**Product**
An automatic bobbin changing robot. One module serves one rotary hook of a multi-head embroidery machine.

**Who needs it**
Embroidery shops stop every head to replace one spent bobbin. We are a specialist maker selling through dealers, whose fitters hang modules on machines already in use.

**Job**
- Take out the spent bobbin case, discard it and seat a full one within 8 s, at most once every 10 minutes
- Let the operator load one full case while the machine sews
- Hold at least 10 spent cases, emptied without tools

**Fits to**
- L-size case, 22.5 mm across, 11.2 mm long, up to 30 g loaded, on a 4 mm post
- Hook-base lug: two M5 threads 18 mm apart in its underside, 28.5 mm above the hook's axis, 14 mm in front of the seated case's face, centred 1 mm beside the axis
- Hook bases vary by 1.5 mm either way in height and along the hook's axis
- 24 V DC, 20 W; air at 0.5 MPa; two-wire RS-485 bus

**Limits**
- 330 mm along the hook's axis, 330 mm high, 150 mm across; heads stand 300 mm apart
- 3.2 kg
- Above the hook, nothing fixed within 4 mm of the case's face: the needle works there

**Loads and surroundings**
- The host runs at up to 20 stitches a second; no resonance at or below that rate
- Someone leans on the end furthest from the hook: 150 N downward, no lasting bend or shift
- Lint everywhere, so no oiled slides

**Safety**
- A stop button or power cut starts no movement
- Parts within a hand's reach press with 50 N at most

**Business**
- 800 modules a year
- Factory cost under 400 dollars

# The design

**What the case demands**

The case sits on a post and must leave it straight, along its own axis. With the latch's catch, the post stands about 12.6 mm past the case's rear face, so both ends of the journey need more straight travel than that. The full case waits on a similar post, which cannot stand on the hook's axis because the chuck must pass there. The case therefore has to pull back, turn and push forward.

The payload is at most 30 g. The heavy load is the person leaning on the module: 150 N at the far end of a 220 mm plate that hangs from one lug.

**One motor and a groove**

Separate motors for swing and reach would do the job, and a second 135 g motor would still fit the mass limit. It would also need a driver, a home switch and a moving cable, which the 400 dollar aim does not favour. A second chuck would save a trip, but one chuck should fit the 8 s.

So one motor pushes a roller along a groove. The roller's carriage slides on an arm, and the groove sets both tilt and reach. The arm turns 60 degrees between hook and station, and the roller's radius runs from about 65 to 113 mm. The straight ends are 22 mm at the hook and 18 mm at the station, both longer than 12.6.

The groove is milled into the main plate, 10 mm of 6061 aluminium, so pivot, groove and station share one set-up. A die casting would still need this machining, and its tool would be spread over 800 a year. The same plate in steel would weigh nearly three times as much and break the mass limit. An 11 mm ball bearing runs in an 11.2 mm groove. At the station that 0.2 mm of play becomes 0.2 × 134/96 = 0.28 mm at the case, inside the 2.25 mm bevel that leads the waiting case into the nose.

**Turning the crank**

A 58 mm crank and a 38 mm link cover the 131 mm track in 138 degrees. The stepper gives 0.17 N m; 12 and 48 teeth make that 0.68 N m before losses, and I rate the crank at 0.45. At the crank pin this is 0.45/0.058 = 7.8 N. Holding the carriage's weight takes an estimated 0.17 N m, or 2.9 N, which leaves 4.9 N for friction and acceleration.

A spring-applied brake of 0.14 N m holds 0.56 N m at the crank. The motor can therefore be off between changes. Crank and arm each turn on two flanged 6 mm bearings, preloaded by a wave washer.

**Sliding without oil**

Two hardened 5 mm rods are locked in the carriage and slide through a brass block on the arm. Rods fixed to the arm and long enough for the hook would run into the stop block at the station end. They run in dry polymer bushes, since oil would gather lint. They stand 24 mm apart and pass the 18 mm pivot post with 0.5 mm each side. At 106 mm long they still reach through the rear bushes at the hook.

**Holding a case, then dropping it**

An 8 mm bore cylinder pulls π/4 × (8² − 4²) × 0.5 = 19 N. It rocks a stainless claw under the case's latch, swings it open and pins it against a dowel. The latch then levers the case into the nose.

Cone and collar end at the case's axis, so a released case falls without an ejector. It starts with 0.1 mm of room at the collar, and a relief leaves 0.5 mm behind the shut latch. Release comes 17.8 mm back from the hook, over a clear chute.

The bin is folded from 1.5 mm aluminium, about 41.5 × 64 mm inside. Ten cases are 45 cm³ of solid, or some 28 mm deep when loosely packed. A flap with a pull tab empties it.

**Loading beside a running needle**

A nest on a small dry rail slides 24 mm out from under the chuck's place. The same 8 mm bore pushes it with 25 N. A 12 mm bore would give 57 N and break the 50 N limit.

A ball rail would need grease, which gathers lint, so the rail's block runs on polymer liners. Such a block can jam when it is pushed from further aside than about twice its length, here 2 × 29 = 58 mm. The cylinder pushes 18 mm beside the rail.

**Hanging from one lug**

A bar bolts under the lug and a neck leads down to the plate, leaning forward over the chuck. The bar's weakest section is the slotted tongue: 18 mm of metal, 6 mm thick, 234 mm from the load at the bolts. Its stress is 150 × 234/(18 × 6²/6) = 325 MPa. That rules out mild steel, so the bar is 42CrMo4, quenched and tempered, with a yield of at least 650 MPa.

The neck is a steel investment casting, 26 × 7 mm. With rigid joints I estimate the lowest natural frequency at 27 Hz. An aluminium neck is a third as stiff; if the neck governs, that gives 27 × √(1/3) = 16 Hz, inside the host's range. The foot between neck and plate is 7075 aluminium.

Slots give 2 mm either way in height at the plate and along the hook's axis at the tongue.

**Making 800 a year**

- Most aluminium blocks are milled, and pins and hubs are turned. Neither needs a dedicated tool.
- Brackets, bin, chute and flap are cut flat and bent, with bends of constant radius.
- Two parts earn a tool: the neck a wax die, the cover an injection mould. The cover has a bulge over the brake, five screw bosses and open notches for hanger and leads. It is ABS with 2.2 mm walls and 3 degrees of draft.
- Motor, brake, belt, bearings, rods, rail, cylinders, valves and switches are bought.

**Power, air and a safe stop**

One board behind the keys carries the controller, stepper driver and bus link. The stop button's closed contact feeds motor, brake and valves. When it opens, the brake drops on, the claw's two-coil valve stays as it is and the shuttle's valve vents both sides.

One cable enters below and one 4 mm air tube at the left. A spiral-wrapped hose loops from the cover's top to the chuck with two tubes and a switch lead. No two of the board's nine plugs are alike.

**Assembly and service**

Station, bin and axle plate go on the plate before link, crank, motor and belt. The bracket's slots tension the belt before the brake goes on. The arm with its carriage is lowered onto post and follower pin together, and the chuck is dowelled on. Valves, board and hanger foot follow, then the cover and the rest of the hanger.

On the machine, the fitter opens the brake by a key, moves the arm by its finger hook, sets the nose on a seated case with the slots' screws just snug, then draws the arm back to tighten them. At the hook the carriage hides one plate screw, and the chuck leaves only 6 mm under the mounting screws, too little for a key. Whether the setting holds meanwhile has to be tested. Five screws open the cover.

**Check against the brief**

- Change in 8 s: to be tested. The chuck travels about 297 mm. At 1.65 s for a full track and 0.3 s for each of eight claw strokes, counting the empty closings that check each release, that is about 6 s.
- One change every 10 minutes: met; the motor rests between changes.
- Loading while sewing: met, one case at a time.
- Ten spent cases, no tools: met by volume, 28 mm deep where the chute ends about 75 mm above the bin's floor.
- L-size case, 30 g: fit met; grip and free fall to be tested. The 0.1 mm at the collar is the tightest point, and lint could hold a case there.
- Lug and 1.5 mm variation: met, with 2 mm each way. Sideways there is only the screws' play, about 0.5 mm.
- 24 V, 0.5 MPa and RS-485: met. 20 W: to be tested; the brake alone takes 5 W.
- Size: met, 295 × 299 × 134 mm against 330 × 330 × 150, without the loose cable and its plug.
- Mass: met by estimate, 2.8 kg of the 3.2 allowed.
- Needle room: met, 5 mm where 4 are asked.
- Resonance: to be tested. 27 Hz assumes rigid joints, and harmonics of slower sewing can still reach it.
- 150 N: to be tested. The bar keeps a factor of two against bending by this load alone, but the foot and its joint to the plate are not worked out here, and three M4 screws in slots hold the plate's height by friction. The load turns the plate about them with 150 × 186 mm = 28 N m, some 600 N at the outer two, 47 mm apart along the plate. Their clamping force and the foot's strength must be worked out before release.
- Lint: met for the slides; the arm's and the shuttle's both run dry. The shuttle's polymer liners have more play than a ball rail, which has to be tested where the nose meets the waiting case. The follower pin's sintered bronze bush holds oil, and the rotary bearings have shields at most, so the life of both is to be tested.
- Stop and power cut: met by the circuit and the brake, which holds 0.56 N m against the carriage's 0.17.
- 50 N: missed at two gaps. The shuttle gives 25 N and the carriage about 14 N at the station. Midway, though, the carriage's rear, 7 mm behind the roller, comes within 65 − 7 − 53 = 5 mm of the guide block's end. The rods hardly slide there while the crank still turns, so a fingertip can be squeezed with more than 50 N. The same can happen under the neck, where the arm hardly tilts any more as it levels out. The neck's underside lies 19.5 mm above the case's axis; less 10.5 for half the chuck's width and 4 for the bar screws' heads, that leaves 5 mm. Guards must keep fingers out of both gaps; their room beside the chuck, the neck and the station has to be worked out.
- 400 dollars: not costed; parts and machining have to be priced for 800 a year before release. The single motor, the absence of an encoder and the small number of dedicated tools serve it. Without an encoder, lost steps show only at the two end switches.

I have yet to put the finger guards into the model that follows, and it can't be released without them.

design.py (build123d, millimetres) builds the pieces and their assembly, and ends with product, the parts list, where each made piece names the folder of its shop programs. Part 1 of 3:

FILE: design.py
"""Automatic bobbin changer for one hook of a multi-head embroidery machine.

A stepper turns a crank inside the housing. Its link pushes a roller along the cam groove, and the
carriage on the swing arm carries the chuck between the station and the hook. The chuck pulls the spent case,
drops it down the chute into the bin, and fetches the full one; the station's shuttle then slides out to be loaded.
Pieces are drawn with z = w, the height above the main plate's face. On the plate, x runs toward the
hook and y = h upward; on the arm, the carriage and the station, x = u runs along the rods and y = v across.
"""

import math

from build123d import *


# ---------------------------------------------------------------- threads and holes
PITCH = {2: 0.4, 3: 0.5, 4: 0.7, 5: 0.8}
CLEAR = {2: 2.4, 3: 3.4, 4: 4.5, 5: 5.5}
SPOT = {2: 4.2, 3: 6, 4: 8}  # counterbores for cap screws
LEAD_IN = 0.3
PRESS, TIGHT, SLIP = 0.03, 0.02, 0.02  # interference of a turned shaft; undersize of a seat for a dowel or bush; play of what locates
DOWEL_D, DOWEL_L, DOWEL_SINK = 3, 10, 5.5  # a locating dowel, and how deep it is pressed in
DRY_BUSH_D, DRY_PLAY = 7, 0.04  # polymer bushes for 5 mm shafts: their H7 seat, and their E10 bore once they are pressed in
FRONT, BACK, RIGHT, LEFT, UP, DOWN = (0, 0, 1), (0, 0, -1), (1, 0, 0), (-1, 0, 0), (0, 1, 0), (0, -1, 0)

# ---------------------------------------------------------------- main plate and cover
FLOOR_GAP = 78  # the plate's lower edge above the floor
PLATE_L, PLATE_H, PLATE_T, PLATE_BEVEL = 220, 165, 10, 1.5
STEP_L, STEP_H, STEP_SLOPE = 55, 125, 60
SHOULDER_X = STEP_L + (PLATE_H - STEP_H) / math.tan(math.radians(STEP_SLOPE))
OUTLINE = [(0, 0, 10), (PLATE_L, 0, 14), (PLATE_L, PLATE_H, 14), (SHOULDER_X, PLATE_H, 12), (STEP_L, STEP_H, 6), (0, STEP_H, 12)]
HEAD_SINK = 4
COVER_SCREWS = [(11, 11), (11, 112), (84, 134), (210, 114.5), (180, 10)]
COVER_DEPTH, COVER_WALL, COVER_DRAFT, COVER_EDGE = 32, 2.2, 3, 3.5
BULGE, BULGE_R, BULGE_DEPTH = (56, 53), 8, 16  # over the brake
INLET_H, INLET_W, INLET_D, INLET_OUT, INLET_ELBOW = 34, -16.5, 8, 7, (-8, 9)  # air inlet in the left wall; its elbow's place and length
BOSS_D, INSERT_D, INSERT_L, BOSS_CORE, BOSS_FILLET = 8.4, 5, 8, 4.8, 0.5
HOSE_X, HOSE_D, CABLE_X, CABLE_D, GROMMET_W = 122, 5.5, 33, 4, -15.5
INLET_BORE = 3  # between the two sockets for 4 mm tube
GROMMET_WALL, GROMMET_LIP = 1.2, 1.3
CLIP_SPAN, CLIP_T, CLIP_WIDTH = 7, 1, 6
HOSE_CLIP, CABLE_CLIP = (HOSE_X + CLIP_SPAN, 149), (CABLE_X + CLIP_SPAN, 9)
NAME_AT, NAME_L, NAME_H, NAME_R, NAME_SINK, NAME_T = (57, 95), 42, 24, 4, 1.2, 0.8
HOOD_AT, HOOD_L, HOOD_H, HOOD_T, HOOD_SCREWS, HOOD_SINK = (17.5, 93.5), 31, 21, 8, [(-8.5, 0), (0, 0)], 2
PIPE, PIPE_X, PIPE_FOOT = 3, 9, -12.5  # light pipe: section, place in the hood, lower end
HOOD_BEVEL, HOOD_SLOT_DEPTH = 1, PIPE + 0.1
KEYS_AT, KEY_SQUARE, KEY_D = (57, 35), 25, 4.8
KEYS = [KEYS_AT] + [(KEYS_AT[0] + i * KEY_SQUARE / 2, KEYS_AT[1] + j * KEY_SQUARE / 2) for i in (-1, 1) for j in (-1, 1)]
BUTTON_AT, BUTTON_D, BUTTON_BEZEL, BUTTON_CAP, BUTTON_TAIL = (110, 35), 12, 14, 11, -28

# ---------------------------------------------------------------- cam groove
PIVOT, TILT = (97, 154), 60
R_HOOK, R_UPPER, R_LOWER, R_STATION = 113, 82, 70, 96  # the follower from the pivot: ends and corners of the track
BEND_UPPER, BEND_LOWER, OVERRUN = 18, 12, 1  # the groove runs on past the station only; at the hook its end stops the roller
ROLLER_D, ROLLER_T, ROLLER_W = 11, 5, -5.5  # 685 ball bearing
GROOVE_WIDTH, GROOVE_DEPTH = ROLLER_D + 0.2, 6
PIN_SLOT = 7  # through the groove's floor

# ---------------------------------------------------------------- transfer drive
CRANK_AT, CRANK_R, LINK_L = (188, 88), 58, 38
CRANK_W, CRANK_T, CRANK_BOSS, CRANK_ROOT, CRANK_EYE, CRANK_FLAT = -16, 6, 20, 23, 6.5, 0.5
LINK_W, LINK_T, LINK_WIDTH, LINK_EYE = -11.5, 4, 8, 5
PIN_D, PIN_ROOT, BUSH_D = 5, 6, 8
THRUST_D, THRUST_T = 11, 1  # lands on the plate's back when the carriage is pulled outward
BEARING_BORE, BEARING_D, BEARING_T, BEARING_RING, BEARING_FLANGE, FLANGE_T = 6, 13, 5, 8.2, 15, 1.1  # F686ZZ
BEARING_SEAT = BEARING_D - 0.01  # N7
BALL_D, BALL_TRACK = 2, 11.5
END_THREAD = 7  # depth of the M3 in the end of axle, post and pin
HUB_L = 19  # between the two bearings' flanges, on the crank and on the arm
WAVE_FIT = 0.5  # the end screw seats on the journal's tip, and only a wave washer of this fitted height loads the bearings
JOURNAL_L = HUB_L + 2 * FLANGE_T + WAVE_FIT
AXLE_SCREWS, AXLE_PLATE_T, AXLE_ROOT, AXLE_HEAD, AXLE_HEAD_T = [(161, 103.5), (174, 115.5), (212.5, 105), (210, 78)], 4, 8, 14, 2
BELT_PITCH, BELT_WIDTH, BELT_T, BELT_W, BELT_SPAN = 3, 6, 1.2, -34, 86.8  # HTD 3M, 267 long
TEETH_MOTOR, TEETH_CRANK, PULLEY_T, PULLEY_HUB = 12, 48, 9, 31
MOTOR_AT = (CRANK_AT[0] - BELT_SPAN, CRANK_AT[1])
MOTOR_SQUARE, MOTOR_L, MOTOR_HOLES, MOTOR_PILOT, MOTOR_SHAFT, MOTOR_W = 42, 23, 31, 22, 5, -27  # NEMA 17
MOTOR_FLOOR = MOTOR_W + MOTOR_L + 0.5  # of its pocket in the plate
MOTOR_SCREWS = [(i * MOTOR_HOLES / 2, j * MOTOR_HOLES / 2) for i in (-1, 1) for j in (-1, 1)]
BRACKET_T, BRACKET_R, BRACKET_WIDTH, BRACKET_INSIDE, BRACKET_SPAN, BELT_TAKE_UP = 2, 2, 40, 48, 82, 3
BRACKET_SCREWS = [(i * 12, j * 36) for i in (-1, 1) for j in (-1, 1)]
SHAFT_L, BRAKE_PILLAR, BRAKE_FLANGE, BRAKE_D, BRAKE_L, BRAKE_HUB = 24, 10, 3, 34, 15, (14, 2, 10)  # hub: diameter, and its ends from the brake's face
BRAKE_W = MOTOR_W - BRACKET_T - BRAKE_PILLAR
HOOK_SWITCH, HOOK_SWITCH_L, HOOK_SWITCH_R, HOOK_GAP = 8, 20, 30, 0.5  # it faces the crank's flank: on aluminium it is sure of 0.8
HOOK_SWITCH_SCREWS, HOOK_SWITCH_SINK = [(15, HOOK_SWITCH_R), (22, HOOK_SWITCH_R)], 1

# ---------------------------------------------------------------- swing arm
POST_D, POST_H, POST_SPIGOT, POST_SINK, POST_THREAD = 18, 16, 10, 4, 11.5
EYE_D, EYE_W, EYE_T, NECK_WIDTH = 21, 18, 5, 14
HUB_SEAT, HUB_D, HUB_NOSE, HUB_STEP, HUB_CAP_D, HUB_CAP_T, OIL_HOLE = 16, 20, 18, 8, 17, 1.6, 3
SADDLE_U, SADDLE_L, SADDLE_T = 19, 23, 6
GUIDE_U, GUIDE_L, GUIDE_WIDTH, GUIDE_W, GUIDE_T = 24, 29, 34, 7, 15
ROD_D, ROD_L, ROD_SPAN, ROD_W, ROD_BORE, GUIDE_BUSH_L = 5, 106, 24, 14, 5.03, 8
GUIDE_SCREW, GUIDE_LOCK = (30, 0), (38, 0)
HOOK_AT, HOOK_R, HOOK_BAND, HOOK_T = (30, -21), 8, 3, 2
SADDLE_TOP = GUIDE_W + GUIDE_T + SADDLE_T

# ---------------------------------------------------------------- carriage and chuck, from the follower pin
CARRIAGE_U, CARRIAGE_V, CARRIAGE_W = (-7, 17), (-25, 21.5), (7, 23)
ROD_LOCK_U, BUMPER_AT, END_PLAY = 9, (-20, 15), 0.2
CHUCK_V, CHUCK_W, CASE_U = 33, 20, 38  # the case's axis and its face
CHUCK_SCREWS, CHUCK_DOWELS, CHUCK_LEG, CHUCK_LEG_T = [(3.5, 17.5), (12.5, 17.5)], [(8, 17.5), (13.5, 7.5)], (9.5, 4, 13.5), 5  # leg: its corner, and its width at the rear
CHUCK_U, CHUCK_WIDTH, CHUCK_UNDER, CHUCK_BACK, CHUCK_TOP = -1, 21, 14, 35, 41.5
FORK_U, FORK_GAP, FORK_DOWEL_L = 16.5, 7.6, 20
NOSE_U, NOSE_D, NOSE_SPIGOT, NOSE_SPIGOT_L = 33, 26, 18, 1.3
NOSE_FLOOR = NOSE_U - NOSE_SPIGOT_L - 0.2  # of the spigot's seat
NOSE_COLLAR, NOSE_PLAY, NOSE_SLOT_END, NOSE_NOTCH = 3.6, 0.2, -8.5, (4, 1)  # notch: width and depth, for the case's horn
NOSE_RELIEF, NOSE_LAND = 1.5, -7.5  # the way down for the shut latch: its depth in the seat, and its edge beside the latch's lug
NOSE_SCREWS = [(0, -6.6), (0, 6.6)]  # toward the claw, and across
NOSE_SINK = NOSE_RELIEF + 2.2  # their heads lie under the relief's floor
CLAW_BORE, CLAW_PIVOT, CLAW_SHUT = 3.04, (23, 37.5), 17.5  # shut, its tail leans back by this angle
CLAW_T, CLAW_TAIL, CLAW_HEAD, CLAW_EDGE, CLAW_FILLET = 7.4, 8, 3, 0.25, 1.1
SPARE = 0.5  # of the index cylinder's stroke beyond each stop
GRIP_W, GRIP_STROKE, GRIP_L, GRIP_OUT = 28.5, 8, 23, 2.5
GRIP_TRAVEL = 6.4  # from open to the latch; with no case the piston goes on to its end, where its reed switch closes
GRIP_CLIP = (-3.5, -20)  # tapped hole in the cylinder's side, across and along it
ROD_END_D, ROD_END_L, ROD_END_NOTCH, ROD_END_THREAD = 5.9, 22.5, 3.6, 6.5
BLOCK_WIDE, BLOCK_THICK, BLOCK_HOLES, BORE, PISTON_ROD, PISTON_T, END_WALL = 21, 13, 14, 8, 4, 5, 4  # both air cylinders
GRIP_PORTS, INDEX_PORTS, FITTING_L, ELBOW_L = (-4, -10), (-16, -33), 2.5, 5
CASE_D, CASE_L, CASE_FACE, CASE_POST = 22.5, 11.2, 18, 4  # L-size bobbin case
LATCH_HINGE, LATCH_LIFT, LATCH_L, LATCH_T, LATCH_WIDTH, LATCH_WINDOW, LATCH_LUG = 6, 0.6, 17, 0.8, 7, (6, 4.6), 3  # its latch
LATCH_OPEN, LATCH_GRIP, LATCH_REST = 45, 10.8, 15.3  # as the claw holds it; how far from its hinge the claw presses and the dowel bears

# ---------------------------------------------------------------- home stop and station
STOP_AT, STOP_L, STOP_WIDTH, STOP_SCREWS, STOP_DOWEL = (121, -6.5), 19, 34, [(12, -11.5), (12, 11.5)], (4.5, -11.5)
SENSOR, SENSOR_U, SENSOR_L, SENSOR_W, SENSOR_HOLE, SENSOR_SCREW = 12, -7.2, 32, 7.2, (37, 0), (3.5, 0)  # 0.8 from the carriage: on aluminium it is sure of 1.3
STOP_T = SENSOR_W + SENSOR + 0.3  # the cap seats on the block, clear of the switch
PLUG_HOLE = 7.5  # passes the switch's lead with its plug on
CAP_L, CAP_WIDTH, CAP_T = 31, 10, 3
BASE_U, BASE_T, BASE_WIDTH, BASE_L = 180, 5, 32, 76
FOOT_L, FOOT_V, FOOT_T, FOOT_SCREWS, BASE_SCREWS = 34, (-27.5, 16), 6, [(-26, -23), (-8, -23)], (-8, 8)
FOOT_DOWELS, BASE_DOWELS = [(-17, -23), (-29, 10)], (-12.5, 12.5)
GROOVE_SINK, GROOVE_ROOM = 0.8, 0.2  # the rail is pushed against one flank of a groove in the base, its block against one in the shuttle
INDEX_AT, INDEX_STROKE, INDEX_L = (-22, -3), 25, 38
INDEX_TRAVEL = INDEX_STROKE - 2 * SPARE
RAIL_WIDTH, RAIL_H, RAIL_W, RAIL_L, RAIL_SCREWS = 9, 6.5, 6.2, 54, (13, 33, 53)  # dry 9 mm rail, tapped M4 from below
SLIDER_WIDTH, SLIDER_H, SLIDER_W, SLIDER_L = 20, 10, 7.5, 29  # its polymer-lined block, tapped M3 x 3
SLIDER_SCREWS = [(i * 7.5, SLIDER_W + SLIDER_L / 2 + j * 5) for i in (-1, 1) for j in (-1, 1)]
SHUTTLE_H, SHUTTLE_WIDTH, SHUTTLE_W, SLIDER_GRIP, PUSH_SINK = 30, 28, 35, 17.2, 4
SLIDER_TOP = GROOVE_SINK - SLIDER_H
NEST_D, NEST_BORE, NEST_H, NEST_SCREW_R, NEST_SINK, NEST_NOTCH = 24.8, 22.9, 11.3, 7.5, 3.1, (4, 2)
NEST_FLOOR = round(BASE_U - SHUTTLE_H - R_STATION - CASE_U - CASE_L, 1)  # at the stop bolt the nose just meets the seated case
POST_FLANGE, POST_FLANGE_T, POST_PILOT = 7.5, 1.5, 3
POST_GROOVE = (3, 1.3, 2.2)  # its diameter, and its flanks from the tip
POST_L = CASE_L + POST_GROOVE[1] + 0.1  # the groove meets the latch's slide, which lies 0.7 deep in the case's face
END_STOP_W, END_STOP_H, END_STOP_T, END_FOOT_T = SLIDER_W + SLIDER_L + INDEX_TRAVEL, 8, 4, 3
END_SCREWS = [(-7, 70.5), (7, 70.5)]

# ---------------------------------------------------------------- hanger, from the neck's lower left corner; sized for 150 N at the plate's far end
HANGER_AT, HANGER_POSTS, HANGER_ADJUST, HANGER_SEAT, HANGER_SINK = (184, 167.5), [(-22, -12.5), (4, -31), (25, -31)], 4, 9.5, 4.8
WEB_W, WEB_T, HANGER_POST_D, HANGER_POST_MORE = -23, 8, 8, 6
NECK_L, NECK_T, NECK_FOOT_T, NECK_RISE, NECK_KNEE, NECK_SCREWS = 26, 7, 8, 16.5, (17, 39), (6.5, 19.5)
PAD_L, PAD_W, PAD_SCREWS, PAD_SCREW_W = 38, 28.5, (9, 21), 23.5
BAR_X, BAR_W, BAR_WIDTH, BAR_T, BAR_CHEEK = (-5, 59), 21, 18, 7, 4  # it ends 5 short of the case in the hook, and leaves the needle's line free
TONGUE_X, TONGUE_WIDTH, TONGUE_T, BAR_SLOTS = 43, 30, 6, [(50, -9), (50, 9)]  # the tongue goes under a lug of the hook base
BAR_H = NECK_KNEE[1] + NECK_T

# ---------------------------------------------------------------- bin, from its lower right edge
BIN_AT, BIN_H, BIN_W, BIN_T, BIN_R, BIN_LIP = (283, -78), 155, (-9, 58), 1.5, 2.5, -50
STAY_T, STAY_R, STAY_END, STAY_W, STAY_ROOT, STAY_LEG = 5, 5, -78, 50, (125, 150), (105, 130)  # the bin's bracket
STAY_SCREWS, BIN_SCREWS = [(-71, 131), (-71, 144)], [(117, 3), (117, 43)]
BIN_BACK = [(-45, 2), (-45, 113), (-62, 130), (-62, BIN_H)]
BIN_FRONT = [(-43, 2), (-43, 72), (-36, 88), (-35, 110), (-46, 136), (-49, BIN_H)]
CHUTE_TOP, CHUTE_SLOPE, CHUTE_L, CHUTE_T, CHUTE_NOTCH = (-59, 135), 65, 65, 3, ((12, 37), 5)
CHUTE_W = (BIN_W[0] + BIN_T, BIN_W[1] - BIN_T - 0.5)
CHUTE_EAR, CHUTE_SCREWS = 14, [(42, 8), (60, 8)]  # down the pane and off it
FLAP_PIVOT, FLAP_X, FLAP_T, FLAP_R, FLAP_W, FLAP_FOOT, EAR, FLAP_OPEN = (-37, 64), -8, 2, 2, (-7, 56), -62, 12, 95
TAB_W, TAB_UP, TAB_L = (12, 38), 8, 12  # the flap's pull tab
HINGE_D, HINGE_END, CLIP_SEAT, CLIP_GROOVE, CLIP_ROOT = 4, 2.5, 0.2, 0.7, 3.2  # grooves for DIN 6799 clips
CATCH_H, CATCH, STRIKE_T = 27, (7, 22, 7.5), 0.8

# ---------------------------------------------------------------- board and valves
BOARD = [(38, 17), (77, 17), (77, 119), (18, 119), (18, 104), (10, 104), (10, 44), (14, 44), (14, 32), (38, 32)]
BOARD_T, BOARD_R, PILLAR_L, PILLARS = 1.6, 1.5, 8, [(72.5, 35), (35, 38), (15, 84), (43, 113), (66, 78)]  # the last also carries a hose clip
BOARD_W = -PLATE_T - PILLAR_L
SERIES = {"XH": (2.5, 5.8, 10), "PH": (2, 4.5, 8), "ZH": (1.5, 3.5, 5.6)}  # JST plugs: pitch, thickness, mated height
SOCKETS = {  # series, ways, place and turn; no two are alike
    "supply": ("XH", 5, (23, 38), 0), "motor": ("XH", 4, (56, 113), 0), "brake": ("XH", 2, (65, 101), 0), "valve": ("XH", 6, (65, 62), 90), "button": ("XH", 3, (57, 46), 0),
    "hook": ("PH", 3, (33, 113), 0), "home": ("ZH", 3, (23.5, 113), 0), "reed": ("ZH", 4, (33, 105), 0), "grip": ("ZH", 2, (23.5, 105), 0)}
VALVES_AT, VALVES, VALVE_EARS, VALVE_PORTS, PORT_W, VALVE_INLET = (124, 16), (64, 20, 22), [(-35.5, -5), (35.5, 0)], (0, 8, 18, 26), -27, (5, 6)  # inlet: its height and length


# ================================================================ geometry of the mechanism
def polar(centre, radius, angle):
    return centre[0] + radius * math.cos(math.radians(angle)), centre[1] + radius * math.sin(math.radians(angle))


def bearing_to(a, b):
    return math.degrees(math.atan2(b[1] - a[1], b[0] - a[0]))


def shifted(points, by):
    return [(x + by[0], y + by[1]) for x, y in points]


def crank_angle(follower):
    reach = math.dist(CRANK_AT, follower)
    return bearing_to(CRANK_AT, follower) % 360 + math.degrees(math.acos((reach**2 + CRANK_R**2 - LINK_L**2) / (2 * reach * CRANK_R)))


FOLLOWER = polar(PIVOT, R_STATION, -TILT)
CRANK_PIN = polar(CRANK_AT, CRANK_R, crank_angle(FOLLOWER))
CRANK_AT_HOOK = crank_angle(polar(PIVOT, R_HOOK, 0))
TRANSFER = crank_angle(FOLLOWER) - CRANK_AT_HOOK
LATCH_PIN = (CASE_U - LATCH_LIFT, CHUCK_W - LATCH_HINGE)  # (u, w). The dowel bears further out than the claw presses, so the latch levers the case into the nose
CLAW_TIP = polar(polar(LATCH_PIN, LATCH_GRIP, 90 + LATCH_OPEN), LATCH_T / 2, LATCH_OPEN)
LATCH_SEAT = polar(polar(LATCH_PIN, LATCH_REST, 90 + LATCH_OPEN), -(LATCH_T + DOWEL_D) / 2, LATCH_OPEN)
TAIL_HEAD = polar(CLAW_PIVOT, CLAW_TAIL, -90 - CLAW_SHUT)
ROD_END_HEAD = TAIL_HEAD[0] - CHUCK_U - GRIP_OUT
CLAW_SWING = CLAW_SHUT + math.degrees(math.asin((TAIL_HEAD[0] + GRIP_TRAVEL - CLAW_PIVOT[0]) / CLAW_TAIL))
R_LEAST = R_UPPER * math.sin(math.radians(bearing_to(polar(PIVOT, R_LOWER, -TILT), polar(PIVOT, R_UPPER, 0))))

ON_ARM = Location((*PIVOT, 0), -TILT)
ON_STOP = ON_ARM * Pos(*STOP_AT)
ON_STATION = ON_ARM * Pos(BASE_U, CHUCK_V)
ON_HOOK_SWITCH = Location((0, 0, 0), CRANK_AT_HOOK - 90)  # about the crank's axle
ON_CHUTE = Location((*CHUTE_TOP, 0), -CHUTE_SLOPE)
PLATE = Plane.XZ.location * Pos(0, FLOOR_GAP)
ARM, STOP, STATION = PLATE * ON_ARM, PLATE * ON_STOP, PLATE * ON_STATION
CARRIAGE = ARM * Pos(R_STATION, 0)
CRANK = PLATE * Location((*CRANK_AT, 0), crank_angle(FOLLOWER))
LINK = PLATE * Location((*FOLLOWER, 0), bearing_to(FOLLOWER, CRANK_PIN))
MOTOR, HANGER, BIN, HOOD = (PLATE * Pos(*at) for at in (MOTOR_AT, HANGER_AT, BIN_AT, HOOD_AT))
FLAP = BIN * Pos(*FLAP_PIVOT)


# ================================================================ features
def seats(points, out=FRONT):
    """Mouths of holes, or the seats of their screws; out points away from the work."""
    return [Plane(origin=p, z_dir=out).location for p in points]


def at_level(points, w, out=FRONT):
    return seats([(x, y, w) for x, y in points], out)


def on_plate(frame, points):
    return [tuple((frame * Pos(*p)).position)[:2] for p in points]


def drill(mouths, d, depth):
    with Locations(mouths):
        Cylinder(d / 2, depth, align=(Align.CENTER, Align.CENTER, Align.MAX), mode=Mode.SUBTRACT)


def countersink(mouths, d, across):
    with Locations(mouths):
        Cone(d / 2, across / 2, (across - d) / 2, align=(Align.CENTER, Align.CENTER, Align.MAX), mode=Mode.SUBTRACT)


def ream(mouths, d, depth):
    drill(mouths, d, depth)
    countersink(mouths, d, d + 2 * LEAD_IN)


def dowel_seat(mouths, d, depth):
    """A blind reamed hole, with the drilled hole that the reamer needs under it."""
    ream(mouths, d, depth)
    drill(mouths, DOWEL_D - 0.2, depth + 0.6)


def tap(mouths, d, depth):
    """A blind thread, with the core hole that the tap needs under it."""
    drill(mouths, d, depth)
    drill(mouths, d - PITCH[d], depth + 1.5 * PITCH[d] + 0.15)


def counterbore(mouths, d, depth, sink):
    drill(mouths, CLEAR[d], depth)
    drill(mouths, SPOT[d], sink)


def block(x, y, z, mode=Mode.ADD):
    with Locations((min(x), min(y), min(z))):
        Box(abs(x[1] - x[0]), abs(y[1] - y[0]), abs(z[1] - z[0]), align=Align.MIN, mode=mode)


def both(size, middle=0):
    return middle - size / 2, middle + size / 2


def rounded(corners, plane=Plane.XY):
    """A polygon from (x, y, corner radius), as a sketch on the plane."""
    with BuildSketch() as shape:
        with BuildLine():
            Polyline(*[c[:2] for c in corners], close=True)
        make_face()
        for x, y, r in corners:
            if r:
                fillet(shape.vertices().sort_by_distance((x, y, 0))[0], r)
    face = shape.face()
    return plane * (face if face.normal_at().Z > 0 else -face)


def turn(profile):
    """Revolves (diameter, z) about z."""
    revolve(rounded([(d / 2, z, 0) for d, z in profile], Plane.XZ), Axis.Z)


def sleeve(bore, d, z0, z1):
    turn([(bore, z0), (d, z0), (d, z1), (bore, z1)])


def track(overrun=0):
    """The roller's way from the station to the hook."""
    corners = [polar(PIVOT, R_STATION + overrun, -TILT), polar(PIVOT, R_LOWER, -TILT), polar(PIVOT, R_UPPER, 0), polar(PIVOT, R_HOOK, 0)]
    with BuildLine() as centre:
        FilletPolyline(*corners, radius=[BEND_LOWER, BEND_UPPER])
    return centre.wire()


def on_track(share):
    """The angles of crank and link when the roller has come that share of its way."""
    def angles(follower):
        crank = crank_angle(follower)
        return crank, bearing_to(follower, polar(CRANK_AT, CRANK_R, crank)) - crank

    (crank, link), (home_crank, home_link) = angles(tuple(track() @ share)[:2]), angles(FOLLOWER)
    return {"transfer": round(home_crank - crank, 2), "link": round((link - home_link + 180) % 360 - 180, 2)}


# ================================================================ housing
def make_main_plate():
    back = -PLATE_T
    with BuildPart() as plate:
        extrude(rounded(OUTLINE), -PLATE_T)
        chamfer(plate.edges().group_by(Axis.Z)[-1], PLATE_BEVEL)
        for width, depth in ((GROOVE_WIDTH, GROOVE_DEPTH), (PIN_SLOT, PLATE_T)):
            extrude(Face(track(OVERRUN).offset_2d(width / 2)), depth, dir=BACK, mode=Mode.SUBTRACT)
        with BuildSketch(), Locations(NAME_AT):
            RectangleRounded(NAME_L, NAME_H, NAME_R)
        extrude(amount=-NAME_SINK, mode=Mode.SUBTRACT)
        for width, depth in ((HANGER_SEAT, HANGER_SINK), (CLEAR[4], PLATE_T)):
            with BuildSketch(), Locations(shifted(HANGER_POSTS, HANGER_AT)):
                SlotCenterToCenter(HANGER_ADJUST, width, rotation=90)
            extrude(amount=-depth, mode=Mode.SUBTRACT)
        with BuildSketch(), Locations(ON_STATION * Pos(*INDEX_AT)):  # window for the index cylinder
            RectangleRounded(BLOCK_WIDE + 3, BLOCK_THICK + 3, 3.5)
        extrude(amount=-PLATE_T, mode=Mode.SUBTRACT)
        with BuildSketch(Plane.XY.offset(back)), Locations(MOTOR_AT):  # motor pocket
            RectangleRounded(MOTOR_SQUARE + BELT_TAKE_UP + 1, MOTOR_SQUARE + 2, 5.5)
        extrude(amount=MOTOR_FLOOR - back, mode=Mode.SUBTRACT)
        counterbore(at_level(COVER_SCREWS + AXLE_SCREWS, 0), 4, PLATE_T, HEAD_SINK)
        drill(at_level([PIVOT], 0), CLEAR[5], PLATE_T)
        ream(at_level([PIVOT], 0), POST_SPIGOT, POST_SINK + 0.5)
        ream(at_level([CRANK_AT], back, BACK), AXLE_HEAD, AXLE_HEAD_T + 0.5)
        drill(at_level(KEYS, 0), KEY_D + 0.7, PLATE_T)
        drill(at_level([BUTTON_AT], 0), BUTTON_D + 0.2, PLATE_T)
        drill(at_level(shifted([(PIPE_X, 0)], HOOD_AT), 0), CLEAR[4], PLATE_T)
        for w, out in ((0, FRONT), (back, BACK)):  # for the home switch's lead, with both edges broken
            ream(at_level(on_plate(ON_STOP, [SENSOR_HOLE]), w, out), PLUG_HOLE, PLATE_T)
        counterbore(at_level(shifted(HOOD_SCREWS, HOOD_AT), back, BACK), 3, PLATE_T, HOOD_SINK)
        drill(at_level(on_plate(ON_STATION, FOOT_SCREWS), 0), 4, PLATE_T)
        drill(at_level(on_plate(ON_STOP, STOP_SCREWS) + [HOSE_CLIP], 0), 3, PLATE_T)
        dowel_seat(at_level(on_plate(ON_STATION, FOOT_DOWELS) + on_plate(ON_STOP, [STOP_DOWEL]), 0), DOWEL_D - TIGHT, DOWEL_SINK)
        inside = PILLARS + shifted(BRACKET_SCREWS, MOTOR_AT) + shifted(VALVE_EARS, VALVES_AT) + [CABLE_CLIP]
        tap(at_level(inside, back, BACK), 3, 7)
        tap(at_level(shifted(STAY_SCREWS, BIN_AT), back, BACK), 4, 6.5)
    return plate.part


def cover_skin(inset=0):
    """The cover's outer form, or the room that lies a wall's thickness inside it."""
    floor = -PLATE_T - COVER_DEPTH + inset
    plan = rounded(OUTLINE, Plane.XY.offset(-PLATE_T))
    with BuildPart() as skin:
        extrude(Face(plan.outer_wire().offset_2d(-inset)) if inset else plan, COVER_DEPTH - inset, dir=BACK, taper=COVER_DRAFT)
        fillet(skin.edges().group_by(Axis.Z)[0], COVER_EDGE - inset)
        with BuildSketch(Plane.XY.offset(floor)), Locations(MOTOR_AT):
            RectangleRounded(BULGE[0] - 2 * inset, BULGE[1] - 2 * inset, BULGE_R - inset)
        extrude(amount=BULGE_DEPTH, dir=BACK, taper=COVER_DRAFT)
        fillet(skin.edges().group_by(Axis.Z)[0], COVER_EDGE - inset)
        fillet(skin.faces().filter_by(Axis.Z).sort_by(Axis.Z)[1].inner_wires()[0].edges(), COVER_EDGE - COVER_WALL + inset)
    return skin.part


def make_cover():
    rim, floor = -PLATE_T, -PLATE_T - COVER_DEPTH + COVER_WALL
    outer, room = cover_skin(), cover_skin(COVER_WALL)
    with BuildPart() as boss:  # cored down to the wall
        root, core = BOSS_D / 2 + 0.3, BOSS_CORE / 2
        revolve(rounded([(0, floor - 0.5, 0), (root + 1, floor - 0.5, 0), (root + 1, floor, 0), (root, floor, BOSS_FILLET), (BOSS_D / 2, rim, 0), (core, rim, 0),
                         (core - 0.3, floor, BOSS_FILLET), (0, floor, 0)], Plane.XZ), Axis.Z)
    with BuildPart() as cover:
        add(outer)
        add(room, mode=Mode.SUBTRACT)
        with Locations(COVER_SCREWS):
            add(boss.part)
        drill(at_level(COVER_SCREWS, rim), INSERT_D, INSERT_L + 1)
        top, bottom, left, side = Plane.XZ.offset(-PLATE_H - 1), Plane.XZ.offset(-4), Plane.YZ.offset(-1), Plane.YZ.offset(PLATE_L - 4)
        for wall, x, w, r in ((top, HOSE_X, GROMMET_W, HOSE_D / 2 + GROMMET_WALL), (bottom, CABLE_X, GROMMET_W, CABLE_D / 2 + GROMMET_WALL), (left, INLET_H, INLET_W, INLET_D / 2 + 0.3)):
            seat = [(x - r - 0.3, rim + 1, 0), (x - r + 0.15, w - r, r - 0.1), (x + r - 0.15, w - r, r - 0.1), (x + r + 0.3, rim + 1, 0)]  # grommets and air inlet slip in from the rim
            extrude(rounded(seat, wall), 5, mode=Mode.SUBTRACT)
        for wall, a, b, w in ((top, HANGER_AT[0] - 4, HANGER_AT[0] + NECK_L + 1, WEB_W - WEB_T - 1), (side, BIN_AT[1] + STAY_ROOT[0] - 1, BIN_AT[1] + STAY_ROOT[1] + 1, rim - STAY_T - 0.6)):
            lean = (rim + 1 - w) * math.tan(math.radians(3))  # notches for the hanger and the bin's bracket
            extrude(rounded([(a - lean, rim + 1, 0), (a, w, 0.5), (b, w, 0.5), (b + lean, rim + 1, 0)], wall), 5.5, mode=Mode.SUBTRACT)
    return cover.part


def make_name_plate():
    with BuildPart() as name:
        with BuildSketch():
            RectangleRounded(NAME_L - 1, NAME_H - 1, NAME_R - 0.5)
        extrude(amount=NAME_T)
    return name.part


def make_lamp_hood():
    (x0, x1), (y0, y1) = both(HOOD_L), both(HOOD_H)
    with BuildPart() as hood:
        extrude(rounded([(x0, y0, 5), (x1, y0, 8), (x1, y1, 8), (x0, y1, 5)]), HOOD_T)
        chamfer(hood.edges().group_by(Axis.Z)[-1], HOOD_BEVEL)
        with BuildSketch(), Locations((PIPE_X + 3, 0)):
            SlotCenterToCenter(10, PIPE + 0.3)
        extrude(amount=HOOD_SLOT_DEPTH, mode=Mode.SUBTRACT)
        tap(at_level(HOOD_SCREWS, 0, BACK), 3, 5)
    return hood.part


def make_light_pipe():
    """Leads the blue lamp's light up through the plate; the 45 degree corner throws it along the name plate."""
    half, mouth = PIPE / 2, HOOD_L / 2 - PIPE_X
    with BuildPart() as pipe:
        extrude(rounded([(-half, PIPE_FOOT, 0), (half, PIPE_FOOT, 0), (half, 0, 0), (mouth, 0, 0), (mouth, PIPE, 0), (half - 0.5, PIPE, 0), (-half, 0.5, 0)]), PIPE)
    return pipe.part


# ================================================================ hanger
def make_hanger_foot():
    (xa, ya), (xb, yb), (xc, _) = HANGER_POSTS
    rim, ear = HANGER_POST_D / 2 + 0.2, xa - HANGER_POST_MORE
    web = [(ear - rim, ya + rim, 4), (ear - rim, ya - rim, 4), (xa - rim, ya - rim, 4), (xb - rim, yb - rim, 4), (xc + rim, yb - rim, 4), (xc + rim, yb + rim, 4), (NECK_L, ya - rim, 6), (NECK_L, 0, 0), (0, 0, 0), (0, ya + rim, 3.5)]
    with BuildPart() as foot:  # the posts hold the web clear of the crank and the link
        extrude(rounded(web, Plane.XY.offset(WEB_W)), -WEB_T)
        with BuildSketch(Plane.XY.offset(WEB_W)):
            for x0, x1, y in ((ear, xa, ya), (xb, xc, yb)):  # oblong, so that they bear well beside the plate's slots
                with Locations(((x0 + x1) / 2, y)):
                    SlotCenterToCenter(x1 - x0, HANGER_POST_D)
        extrude(amount=-PLATE_T - WEB_W)
        tap(at_level(HANGER_POSTS, -PLATE_T), 4, 8)
        tap(seats([(x, 0, WEB_W - WEB_T / 2) for x in NECK_SCREWS], UP), 4, 9.5)
    return foot.part


def make_hanger_neck():
    """A steel investment casting: on it the module's lowest natural frequency is 27 Hz, against the host's 20 stitches a second."""
    knee_w, knee_h = NECK_KNEE
    slope = math.atan2(knee_h - NECK_RISE, knee_w)
    turn_in, tail = NECK_T * math.tan(slope / 2), WEB_W - WEB_T - 1.5
    side = Plane(origin=(0, 0, 0), x_dir=(0, 0, 1), z_dir=LEFT)
    with BuildPart() as neck:
        extrude(rounded([(tail, 0, 0), (0, 0, 0), (0, NECK_RISE, 5.5), (knee_w, knee_h, 5.5), (PAD_W, knee_h, 0), (PAD_W, BAR_H, 0), (knee_w - turn_in, BAR_H, 0),
                         (-NECK_T, NECK_RISE + NECK_T * math.tan(math.pi / 4 - slope / 2), 3), (-NECK_T, NECK_FOOT_T, 5.5), (tail, NECK_FOOT_T, 0)], side), -NECK_L)
        block((NECK_L, PAD_L), (knee_h, BAR_H), (knee_w + 1.5, PAD_W))
        mouths = seats([(x, NECK_FOOT_T, WEB_W - WEB_T / 2) for x in NECK_SCREWS], UP)
        drill(mouths, CLEAR[4], NECK_FOOT_T)
        countersink(mouths, CLEAR[4], 9)
        drill(seats([(x, BAR_H, PAD_SCREW_W) for x in PAD_SCREWS], UP), CLEAR[4], NECK_T)
    return neck.part


def make_hanger_bar():
    """z upward from the neck's pad, which lies in a channel between two cheeks and so cannot turn."""
    (x0, x1), half, wide, shoulder = BAR_X, BAR_WIDTH / 2, TONGUE_WIDTH / 2, PAD_L + 1
    side = [(x0, half, 1), (shoulder, half, 3.5), (shoulder, wide, 1), (x1, wide, 2)]
    with BuildPart() as bar:
        extrude(rounded(side + [(x, -y, r) for x, y, r in side[::-1]], Plane.XY.offset(-BAR_CHEEK)), BAR_CHEEK + BAR_T)
        block((-SLIP, PAD_L + SLIP), both(TONGUE_WIDTH), (-BAR_CHEEK, 0), Mode.SUBTRACT)
        block((TONGUE_X, x1), both(TONGUE_WIDTH), (TONGUE_T - BAR_CHEEK, BAR_T), Mode.SUBTRACT)
        with BuildSketch(), Locations(BAR_SLOTS):  # here the nose is set on the case, with the roller at the groove's end
            SlotCenterToCenter(HANGER_ADJUST, CLEAR[5] + 0.5)
        extrude(amount=BAR_T, both=True, mode=Mode.SUBTRACT)
        drill(at_level([(x, BAR_W - PAD_SCREW_W) for x in PAD_SCREWS], BAR_T), 4, BAR_T)
    return bar.part


# ================================================================ transfer drive
def make_axle_plate():
    a, b, c, d = shifted(AXLE_SCREWS, (-CRANK_AT[0], -CRANK_AT[1]))
    switch = on_plate(ON_HOOK_SWITCH, HOOK_SWITCH_SCREWS)
    with BuildPart() as plate:
        with BuildSketch() as shape:
            Polygon(a, (-4, -6), d, c, (9, 13), switch[1], b, align=None)
            offset(amount=4)
            fillet(shape.vertices().sort_by_distance((14, 18, 0))[0], 3)
        extrude(amount=AXLE_PLATE_T)
        drill(at_level([a, b, c, d], AXLE_PLATE_T), 4, AXLE_PLATE_T)
        drill(at_level(switch, AXLE_PLATE_T), 2, AXLE_PLATE_T)
        ream(at_level([(0, 0)], AXLE_PLATE_T), AXLE_ROOT, AXLE_PLATE_T)
    return plate.part


def make_crank_axle():
    """z runs from the plate's back toward the cover."""
    shoulder = -CRANK_W - FLANGE_T - PLATE_T
    tip, root, head = shoulder + JOURNAL_L, AXLE_ROOT + PRESS, AXLE_HEAD - 0.03
    with BuildPart() as axle:
        turn([(0, -AXLE_HEAD_T), (head - 0.6, -AXLE_HEAD_T), (head, 0.3 - AXLE_HEAD_T), (head, 0), (root, 0), (root, shoulder - 0.3), (root - 0.6, shoulder),
              (BEARING_BORE, shoulder), (BEARING_BORE, tip - 0.3), (BEARING_BORE - 0.6, tip), (0, tip)])
        tap(at_level([(0, 0)], tip), 3, END_THREAD)
    return axle.part


def make_crank():
    with BuildPart() as crank:
        with BuildSketch(Plane.XY.offset(CRANK_W)) as shape:
            Circle(CRANK_ROOT / 2)
            with Locations((CRANK_R / 2, 0)):
                SlotCenterToCenter(CRANK_R, 2 * CRANK_EYE)
            fillet(shape.vertices().filter_by(lambda v: 0 < v.X < CRANK_ROOT), 8)
        extrude(amount=-CRANK_T)
        with BuildSketch(Plane.XY.offset(CRANK_W - CRANK_T)):
            Circle((CRANK_BOSS - 0.03) / 2)
            with Locations((-CRANK_BOSS + CRANK_FLAT, 0)):  # flat for the pulley's set screw
                Rectangle(CRANK_BOSS, CRANK_BOSS, mode=Mode.SUBTRACT)
        extrude(amount=CRANK_T - HUB_L)
        ream(at_level([(0, 0)], CRANK_W - HUB_L, BACK), BEARING_SEAT, HUB_L)
        ream(at_level([(CRANK_R, 0)], CRANK_W - CRANK_T, BACK), PIN_D - TIGHT, CRANK_T)
        ream(at_level([(0, 0)], CRANK_W), BEARING_SEAT, HUB_L)
    return crank.part


def make_link():
    with BuildPart() as link:
        with BuildSketch() as shape:
            Circle(LINK_EYE)  # small, to pass the cover's corner at the hook
            with Locations((LINK_L, 0)):
                Circle(CRANK_EYE)
            with Locations((LINK_L / 2, 0)):
                Rectangle(LINK_L, LINK_WIDTH)
            fillet(shape.vertices().filter_by(lambda v: abs(abs(v.Y) - LINK_WIDTH / 2) < 0.01), 4)
        extrude(amount=LINK_T)
        ream(at_level([(0, 0)], LINK_T), PIN_ROOT, LINK_T)
        ream(at_level([(LINK_L, 0)], LINK_T), DRY_BUSH_D, LINK_T)
    return link.part


def make_follower_pin():
    head, tip, root, journal = LINK_W - LINK_T, CARRIAGE_W[1] + END_PLAY, PIN_ROOT + PRESS, PIN_D - 0.04
    with BuildPart() as pin:
        turn([(0, head - 2), (8.4, head - 2), (9, head - 1.7), (9, head), (root, head), (root, ROLLER_W - 0.2), (root - 0.4, ROLLER_W), (PIN_D, ROLLER_W), (PIN_D, ROLLER_W + ROLLER_T),
              (journal, ROLLER_W + ROLLER_T + 0.2), (journal, tip - 0.3), (journal - 0.6, tip), (0, tip)])
        tap(at_level([(0, 0)], tip), 3, END_THREAD)
    return pin.part


def make_roller_spacer():
    with BuildPart() as spacer:
        sleeve(PIN_D + 0.1, 6.8, 0, CARRIAGE_W[0] - END_PLAY - ROLLER_W - ROLLER_T)
    return spacer.part


def make_motor_bracket():
    t, r, inner, end, top, foot = BRACKET_T, BRACKET_R, BRACKET_INSIDE / 2, BRACKET_SPAN / 2, MOTOR_W, -PLATE_T
    near = [(inner, top, r), (inner, foot, r + t), (end, foot, 0), (end, foot - t, 0), (inner + t, foot - t, r), (inner + t, top - t, r + t)]
    with BuildPart() as bracket:
        extrude(rounded(near + [(-y, z, radius) for y, z, radius in near[::-1]], Plane.YZ), BRACKET_WIDTH / 2, both=True)
        drill(at_level([(0, 0)], top), MOTOR_PILOT + 0.3, t)
        drill(at_level(MOTOR_SCREWS, top), CLEAR[3], t)
        with BuildSketch(Plane.XY.offset(foot)), Locations(BRACKET_SCREWS):
            SlotCenterToCenter(BELT_TAKE_UP, CLEAR[3])
        extrude(amount=-t, mode=Mode.SUBTRACT)
    return bracket.part


# ================================================================ swing arm
def make_pivot_post():
    shoulder, spigot = EYE_W - FLANGE_T, POST_SPIGOT - 0.03
    tip = shoulder + JOURNAL_L
    with BuildPart() as post:
        turn([(0, -POST_SINK), (spigot - 0.6, -POST_SINK), (spigot, 0.3 - POST_SINK), (spigot, 0), (POST_D, 0), (POST_D, POST_H - 0.5), (POST_D - 1, POST_H), (8, POST_H), (8, shoulder),
              (BEARING_BORE, shoulder), (BEARING_BORE, tip - 0.3), (BEARING_BORE - 0.6, tip), (0, tip)])
        tap(at_level([(0, 0)], tip), 3, END_THREAD)
        tap(at_level([(0, 0)], -POST_SINK, BACK), 5, POST_THREAD)
    return post.part


def make_pivot_hub():
    seat, step = HUB_SEAT + PRESS, EYE_T + HUB_STEP
    with BuildPart() as hub:
        turn([(BEARING_D + 0.6, 0), (seat - 0.6, 0), (seat, 0.3), (seat, EYE_T), (HUB_D, EYE_T), (HUB_D, step - 0.5), (HUB_D - 1, step), (HUB_NOSE, step), (HUB_NOSE, HUB_L - 0.6),
              (HUB_NOSE - 1.2, HUB_L), (BEARING_D + 0.6, HUB_L), (BEARING_SEAT, HUB_L - 0.3), (BEARING_SEAT, 0.3)])
        drill(seats([(0, -HUB_D / 2, EYE_T + HUB_STEP / 2)], DOWN), OIL_HOLE, HUB_D / 4)
    return hub.part


def make_pivot_cap():
    """Its boss seats on the post's tip and backs the wave washer."""
    with BuildPart() as cap:
        turn([(CLEAR[3], 0), (BEARING_RING, 0), (BEARING_RING, 0.4), (HUB_CAP_D, 0.4), (HUB_CAP_D, HUB_CAP_T), (CLEAR[3], HUB_CAP_T)])
    return cap.part


def make_swing_arm():
    half, front, under = GUIDE_WIDTH / 2, SADDLE_U + SADDLE_L, GUIDE_W + GUIDE_T
    with BuildPart() as arm:
        with BuildSketch(Plane.XY.offset(GUIDE_W)) as shape:
            Circle(EYE_D / 2)
            with Locations((SADDLE_U / 2, 0)):
                Rectangle(SADDLE_U, NECK_WIDTH)
            add(rounded([(SADDLE_U, -half, 3), (front, -half, 1), (front, half, 1), (SADDLE_U, half, 3)]))
            fillet(shape.vertices().filter_by(lambda v: abs(abs(v.Y) - NECK_WIDTH / 2) < 0.01), 3.5)
        extrude(amount=SADDLE_TOP - GUIDE_W)
        block((-EYE_D, SADDLE_U), both(40), (GUIDE_W, EYE_W), Mode.SUBTRACT)
        block((-EYE_D, SADDLE_U), both(40), (EYE_W + EYE_T, SADDLE_TOP), Mode.SUBTRACT)
        block((GUIDE_U, front), both(40), (GUIDE_W, under), Mode.SUBTRACT)
        for side in (-1, 1):  # the rods run back past the wall that squares the guide block
            block((SADDLE_U, GUIDE_U), (side * (ROD_SPAN / 2 - 3.5), side * half), (GUIDE_W, EYE_W), Mode.SUBTRACT)
        ream(at_level([(0, 0)], EYE_W + EYE_T), HUB_SEAT, EYE_T)
        drill(at_level([GUIDE_SCREW], SADDLE_TOP), CLEAR[5], SADDLE_T)
        drill(at_level([GUIDE_LOCK], SADDLE_TOP), CLEAR[3], SADDLE_T)
    return arm.part


def make_guide_block():
    top = GUIDE_W + GUIDE_T
    with BuildPart() as guide:
        with BuildSketch(Plane.YZ.offset(GUIDE_U)), Locations((0, GUIDE_W + GUIDE_T / 2)):
            RectangleRounded(GUIDE_WIDTH, GUIDE_T, 2.5)
        extrude(amount=GUIDE_L)
        for u, out in ((GUIDE_U, LEFT), (GUIDE_U + GUIDE_L, RIGHT)):  # a dry bush at each end: oil would gather lint
            ream(seats([(u, v, ROD_W) for v in both(ROD_SPAN)], out), DRY_BUSH_D, GUIDE_L)
        tap(at_level([GUIDE_SCREW], top), 5, 9.5)
        tap(at_level([GUIDE_LOCK], top), 3, 9)
    return guide.part


def make_hand_hook():
    """A finger hook by which the fitter moves the arm while a key holds the brake open."""
    (u, v), r, gap = HOOK_AT, HOOK_R, HOOK_R - HOOK_BAND
    with BuildPart() as hook:
        with BuildSketch():
            with Locations(HOOK_AT):
                Circle(r)
            add(rounded([(u - r, v, 0), (u, v, 0), (u + 12, v + gap, 1), (u + 12, 6, 3), (u - r, 6, 3)]))
            add(rounded([(u, v - r, 0), (u + 4, v - r, 1), (u + 4, v, 0), (u, v, 0)]))
            with Locations((u + 8, v)):
                SlotCenterToCenter(16, 2 * gap, mode=Mode.SUBTRACT)
        extrude(amount=HOOK_T)
        drill(at_level([GUIDE_SCREW], HOOK_T), CLEAR[5], HOOK_T)
        drill(at_level([GUIDE_LOCK], HOOK_T), CLEAR[3], HOOK_T)
    return hook.part


# ================================================================ carriage and chuck
def make_carriage():
    (u0, u1), (v0, v1), (w0, w1) = CARRIAGE_U, CARRIAGE_V, CARRIAGE_W
    with BuildPart() as carriage:
        extrude(rounded([(u0, v0, 1), (u1, v0, 1), (u1, v1, 1), (u0, v1, 1)], Plane.XY.offset(w0)), w1 - w0)
        ream(at_level([(0, 0)], w1), BUSH_D - TIGHT, w1 - w0)
        ream(seats([(u0, v, ROD_W) for v in both(ROD_SPAN)], LEFT), ROD_BORE, u1 - u0)
        drill(at_level([(ROD_LOCK_U, v) for v in both(ROD_SPAN)], w1), 3, w1 - ROD_W)
        tap(at_level(CHUCK_SCREWS, w1), 3, 8)
        dowel_seat(at_level(CHUCK_DOWELS, w1), DOWEL_D - TIGHT, DOWEL_SINK)
        tap(seats([(u1, *BUMPER_AT)], RIGHT), 4, 10)
    return carriage.part

def make_chuck_body():
    rear, leg, front = CHUCK_U, CARRIAGE_W[1], CARRIAGE_U[1]
    (v0, v1), (corner_u, corner_v, rear_v) = both(CHUCK_WIDTH, CHUCK_V), CHUCK_LEG
    with BuildPart() as body:
        extrude(rounded([(rear, v0, 0), (NOSE_U, v0, 0), (NOSE_U, v1, 0), (rear, v1, 1)], Plane.XY.offset(CHUCK_UNDER)), CHUCK_TOP - CHUCK_UNDER)
        block((rear, FORK_U - 2), (v0, v1), (CHUCK_BACK, CHUCK_TOP), Mode.SUBTRACT)
        extrude(rounded([(rear, rear_v, 1), (corner_u, corner_v, 3), (front, corner_v, 3), (front, v0, 3.5), (NOSE_U, v0, 0), (NOSE_U, v0 + 2, 0), (rear, v0 + 2, 0)], Plane.XY.offset(leg)), CHUCK_LEG_T)
        block((FORK_U, NOSE_U), both(FORK_GAP, CHUCK_V), (CHUCK_UNDER, CHUCK_TOP), Mode.SUBTRACT)
        drill(seats([(NOSE_U, CHUCK_V, CHUCK_W)], RIGHT), NOSE_SPIGOT, NOSE_U - NOSE_FLOOR)
        drill(at_level(CHUCK_SCREWS, leg + CHUCK_LEG_T), CLEAR[3], CHUCK_LEG_T)
        ream(at_level(CHUCK_DOWELS, leg + CHUCK_LEG_T), DOWEL_D + SLIP, CHUCK_LEG_T)
        drill(seats([(rear, CHUCK_V, GRIP_W)], LEFT), ROD_END_D + 0.2, FORK_U - rear)
        tap(seats([(rear, v, GRIP_W) for v in both(BLOCK_HOLES, CHUCK_V)], LEFT), 3, 8)
        tap(seats([(NOSE_FLOOR, CHUCK_V + v, CHUCK_W + s) for s, v in NOSE_SCREWS], RIGHT), 2, 5)
        ream(seats([(u, v1, w) for u, w in (CLAW_PIVOT, LATCH_SEAT)], UP), DOWEL_D - TIGHT, CHUCK_WIDTH)
    return body.part


def make_chuck_nose():
    """z along the case's axis, x toward the claw, y downward at the hook. Seat, cone and collar hold the L-size case square, against the latch's pull."""
    seat, bore, spigot, half = CASE_U - NOSE_U, CASE_D + NOSE_PLAY, NOSE_SPIGOT - 0.03, FORK_GAP / 2
    rim = seat + NOSE_COLLAR
    with BuildPart() as nose:
        turn([(0, -NOSE_SPIGOT_L), (spigot - 0.6, -NOSE_SPIGOT_L), (spigot, 0.3 - NOSE_SPIGOT_L), (spigot, 0), (NOSE_D - 1, 0), (NOSE_D, 0.5), (NOSE_D, rim),
              (bore + 2 * LEAD_IN, rim), (bore, rim - LEAD_IN), (bore, seat + (CASE_D - CASE_FACE) / 2), (CASE_FACE + NOSE_PLAY, seat), (0, seat)])
        slot = [(NOSE_SLOT_END, -half, 2.6), (NOSE_D, -half, 0), (NOSE_D, half, 0), (NOSE_SLOT_END, half, 2.6)]  # room for the latch and the claw
        extrude(rounded(slot), rim, both=True, mode=Mode.SUBTRACT)
        block(both(NOSE_D), (0, NOSE_D), (seat, rim), Mode.SUBTRACT)  # cone and collar end at the axis, so that a case that is let go drops straight down
        block((NOSE_LAND, NOSE_D), (0, NOSE_D), (seat - NOSE_RELIEF, seat), Mode.SUBTRACT)  # its latch falls through this relief; the land beside it backs the case's face
        block(both(NOSE_NOTCH[0]), (-NOSE_D, 0), (rim - NOSE_NOTCH[1], rim), Mode.SUBTRACT)
        counterbore(at_level(NOSE_SCREWS, seat), 2, seat + NOSE_SPIGOT_L, NOSE_SINK)
    return nose.part


def make_claw():
    """About its dowel, shut: x toward the case, y away from its axis. The wedge passes 0.9 under the latch's end and lifts it; the tail's head lies in the rod end."""
    tail, reach, ahead = -90 - CLAW_SHUT, math.dist(CLAW_PIVOT, CLAW_TIP), bearing_to(CLAW_PIVOT, CLAW_TIP)
    edge = [(*polar((0, 0), reach - CLAW_EDGE, ahead + 1), 0), (*polar((0, 0), reach, ahead), 0)]  # bevelled toward the latch
    with BuildPart() as claw:
        with BuildSketch():
            add(rounded([(0, -1.9, 0), (10.6, -5.5, 2), (10.6, -11.8, 4), *edge, (13, -11.4, 5), (13.4, -3.4, 4), (1.2, 2.4, 0)]))
            Circle(DOWEL_D)
            with Locations(polar((0, 0), CLAW_TAIL / 2, tail)):
                Rectangle(CLAW_TAIL, 1.7, rotation=tail)
            with Locations(polar((0, 0), CLAW_TAIL, tail)):
                Circle(CLAW_HEAD / 2)
            offset(amount=CLAW_FILLET)
            offset(amount=-CLAW_FILLET)
        extrude(amount=CLAW_T)
        ream(at_level([(0, 0)], CLAW_T), CLAW_BORE, CLAW_T)
    return claw.part


def make_rod_end():
    """z along the piston rod, x toward the claw's dowel."""
    with BuildPart() as end:
        turn([(0, 0), (ROD_END_D, 0), (ROD_END_D, ROD_END_L - 0.3), (ROD_END_D - 0.6, ROD_END_L), (0, ROD_END_L)])
        tap(at_level([(0, 0)], 0, BACK), 3, ROD_END_THREAD)
        block((ROD_END_D / 2 - ROD_END_NOTCH, ROD_END_D), both(6), both(CLAW_HEAD + 0.1, ROD_END_HEAD), Mode.SUBTRACT)
    return end.part


# ================================================================ home stop and station
def make_stop_block():
    with BuildPart() as stop:
        with BuildSketch(), Locations((STOP_L / 2, 0)):
            RectangleRounded(STOP_L, STOP_WIDTH, 1)
        extrude(amount=STOP_T)
        block((0, STOP_L), both(SENSOR + 0.2), (SENSOR_W, STOP_T), Mode.SUBTRACT)
        drill(at_level(STOP_SCREWS, STOP_T), CLEAR[3], STOP_T)
        drill(at_level([SENSOR_SCREW], SENSOR_W), 3, SENSOR_W)
        dowel_seat(at_level([STOP_DOWEL], 0, BACK), DOWEL_D + SLIP, DOWEL_SINK)
    return stop.part


def make_sensor_cap():
    with BuildPart() as cap:
        with BuildSketch():
            RectangleRounded(CAP_WIDTH, CAP_L, 1)
        extrude(amount=CAP_T)
        drill(at_level([(0, v) for _, v in STOP_SCREWS], CAP_T), CLEAR[3], CAP_T)
    return cap.part


def make_station_foot():
    v0, v1 = FOOT_V
    with BuildPart() as foot:
        extrude(rounded([(-FOOT_L, v0, 3), (0, v0, 3), (0, v1, 0), (-FOOT_L, v1, 3)]), FOOT_T)
        drill(at_level(FOOT_SCREWS + [INDEX_AT], FOOT_T), CLEAR[4], FOOT_T)
        counterbore(at_level([(u, INDEX_AT[1]) for u in both(BLOCK_HOLES, INDEX_AT[0])], FOOT_T), 3, FOOT_T, 3.2)
        ream(at_level(FOOT_DOWELS, FOOT_T), DOWEL_D + SLIP, FOOT_T)
        tap(seats([(0, v, FOOT_T / 2) for v in BASE_SCREWS], RIGHT), 3, 8)
        dowel_seat(seats([(0, v, FOOT_T / 2) for v in BASE_DOWELS], RIGHT), DOWEL_D - TIGHT, DOWEL_SINK)
    return foot.part


def make_station_base():
    with BuildPart() as base:
        block((0, BASE_T), both(BASE_WIDTH), (0, BASE_L))
        block((0, GROOVE_SINK), both(RAIL_WIDTH + GROOVE_ROOM, GROOVE_ROOM / 2), (0, BASE_L), Mode.SUBTRACT)
        ream(seats([(0, v, FOOT_T / 2) for v in BASE_DOWELS], LEFT), DOWEL_D + SLIP, BASE_T)
        drill(seats([(0, v, FOOT_T / 2) for v in BASE_SCREWS], LEFT), CLEAR[3], BASE_T)
        drill(seats([(0, 0, w) for w in RAIL_SCREWS], LEFT), CLEAR[4], BASE_T)
        drill(seats([(0, v, w) for v, w in END_SCREWS], LEFT), 3, BASE_T)
    return base.part


def make_end_stop():
    with BuildPart() as stop:
        block((-END_FOOT_T, 0), both(BASE_WIDTH), (END_STOP_W, BASE_L))
        block((-END_STOP_H, 0), both(BASE_WIDTH), (END_STOP_W, END_STOP_W + END_STOP_T))
        drill(seats([(0, v, w) for v, w in END_SCREWS], RIGHT), CLEAR[3], END_FOOT_T)
    return stop.part


def make_shuttle():
    top = -SHUTTLE_H
    with BuildPart() as shuttle:
        with BuildSketch(Plane.YZ.offset(top)), Locations((0, (FOOT_T + SHUTTLE_W) / 2)):
            RectangleRounded(SHUTTLE_WIDTH, SHUTTLE_W - FOOT_T, 1.5)
        extrude(amount=SHUTTLE_H + SLIDER_TOP + GROOVE_SINK)
        block((SLIDER_TOP, 0), both(SLIDER_WIDTH + GROOVE_ROOM, GROOVE_ROOM / 2), (0, SHUTTLE_W), Mode.SUBTRACT)
        counterbore(seats([(top, v, w) for v, w in SLIDER_SCREWS], LEFT), 3, SHUTTLE_H, SHUTTLE_H + SLIDER_TOP - SLIDER_GRIP)
        ream(seats([(top, 0, CHUCK_W)], LEFT), CASE_POST + 0.1, POST_PILOT + 0.6)
        drill(seats([(top, 0, CHUCK_W)], LEFT), CASE_POST - 0.1, POST_PILOT + 1.2)
        tap(seats([(top, 0, w) for w in both(2 * NEST_SCREW_R, CHUCK_W)], LEFT), 3, 5.3)
        counterbore(at_level([INDEX_AT], SHUTTLE_W), 3, SHUTTLE_W, PUSH_SINK)
    return shuttle.part
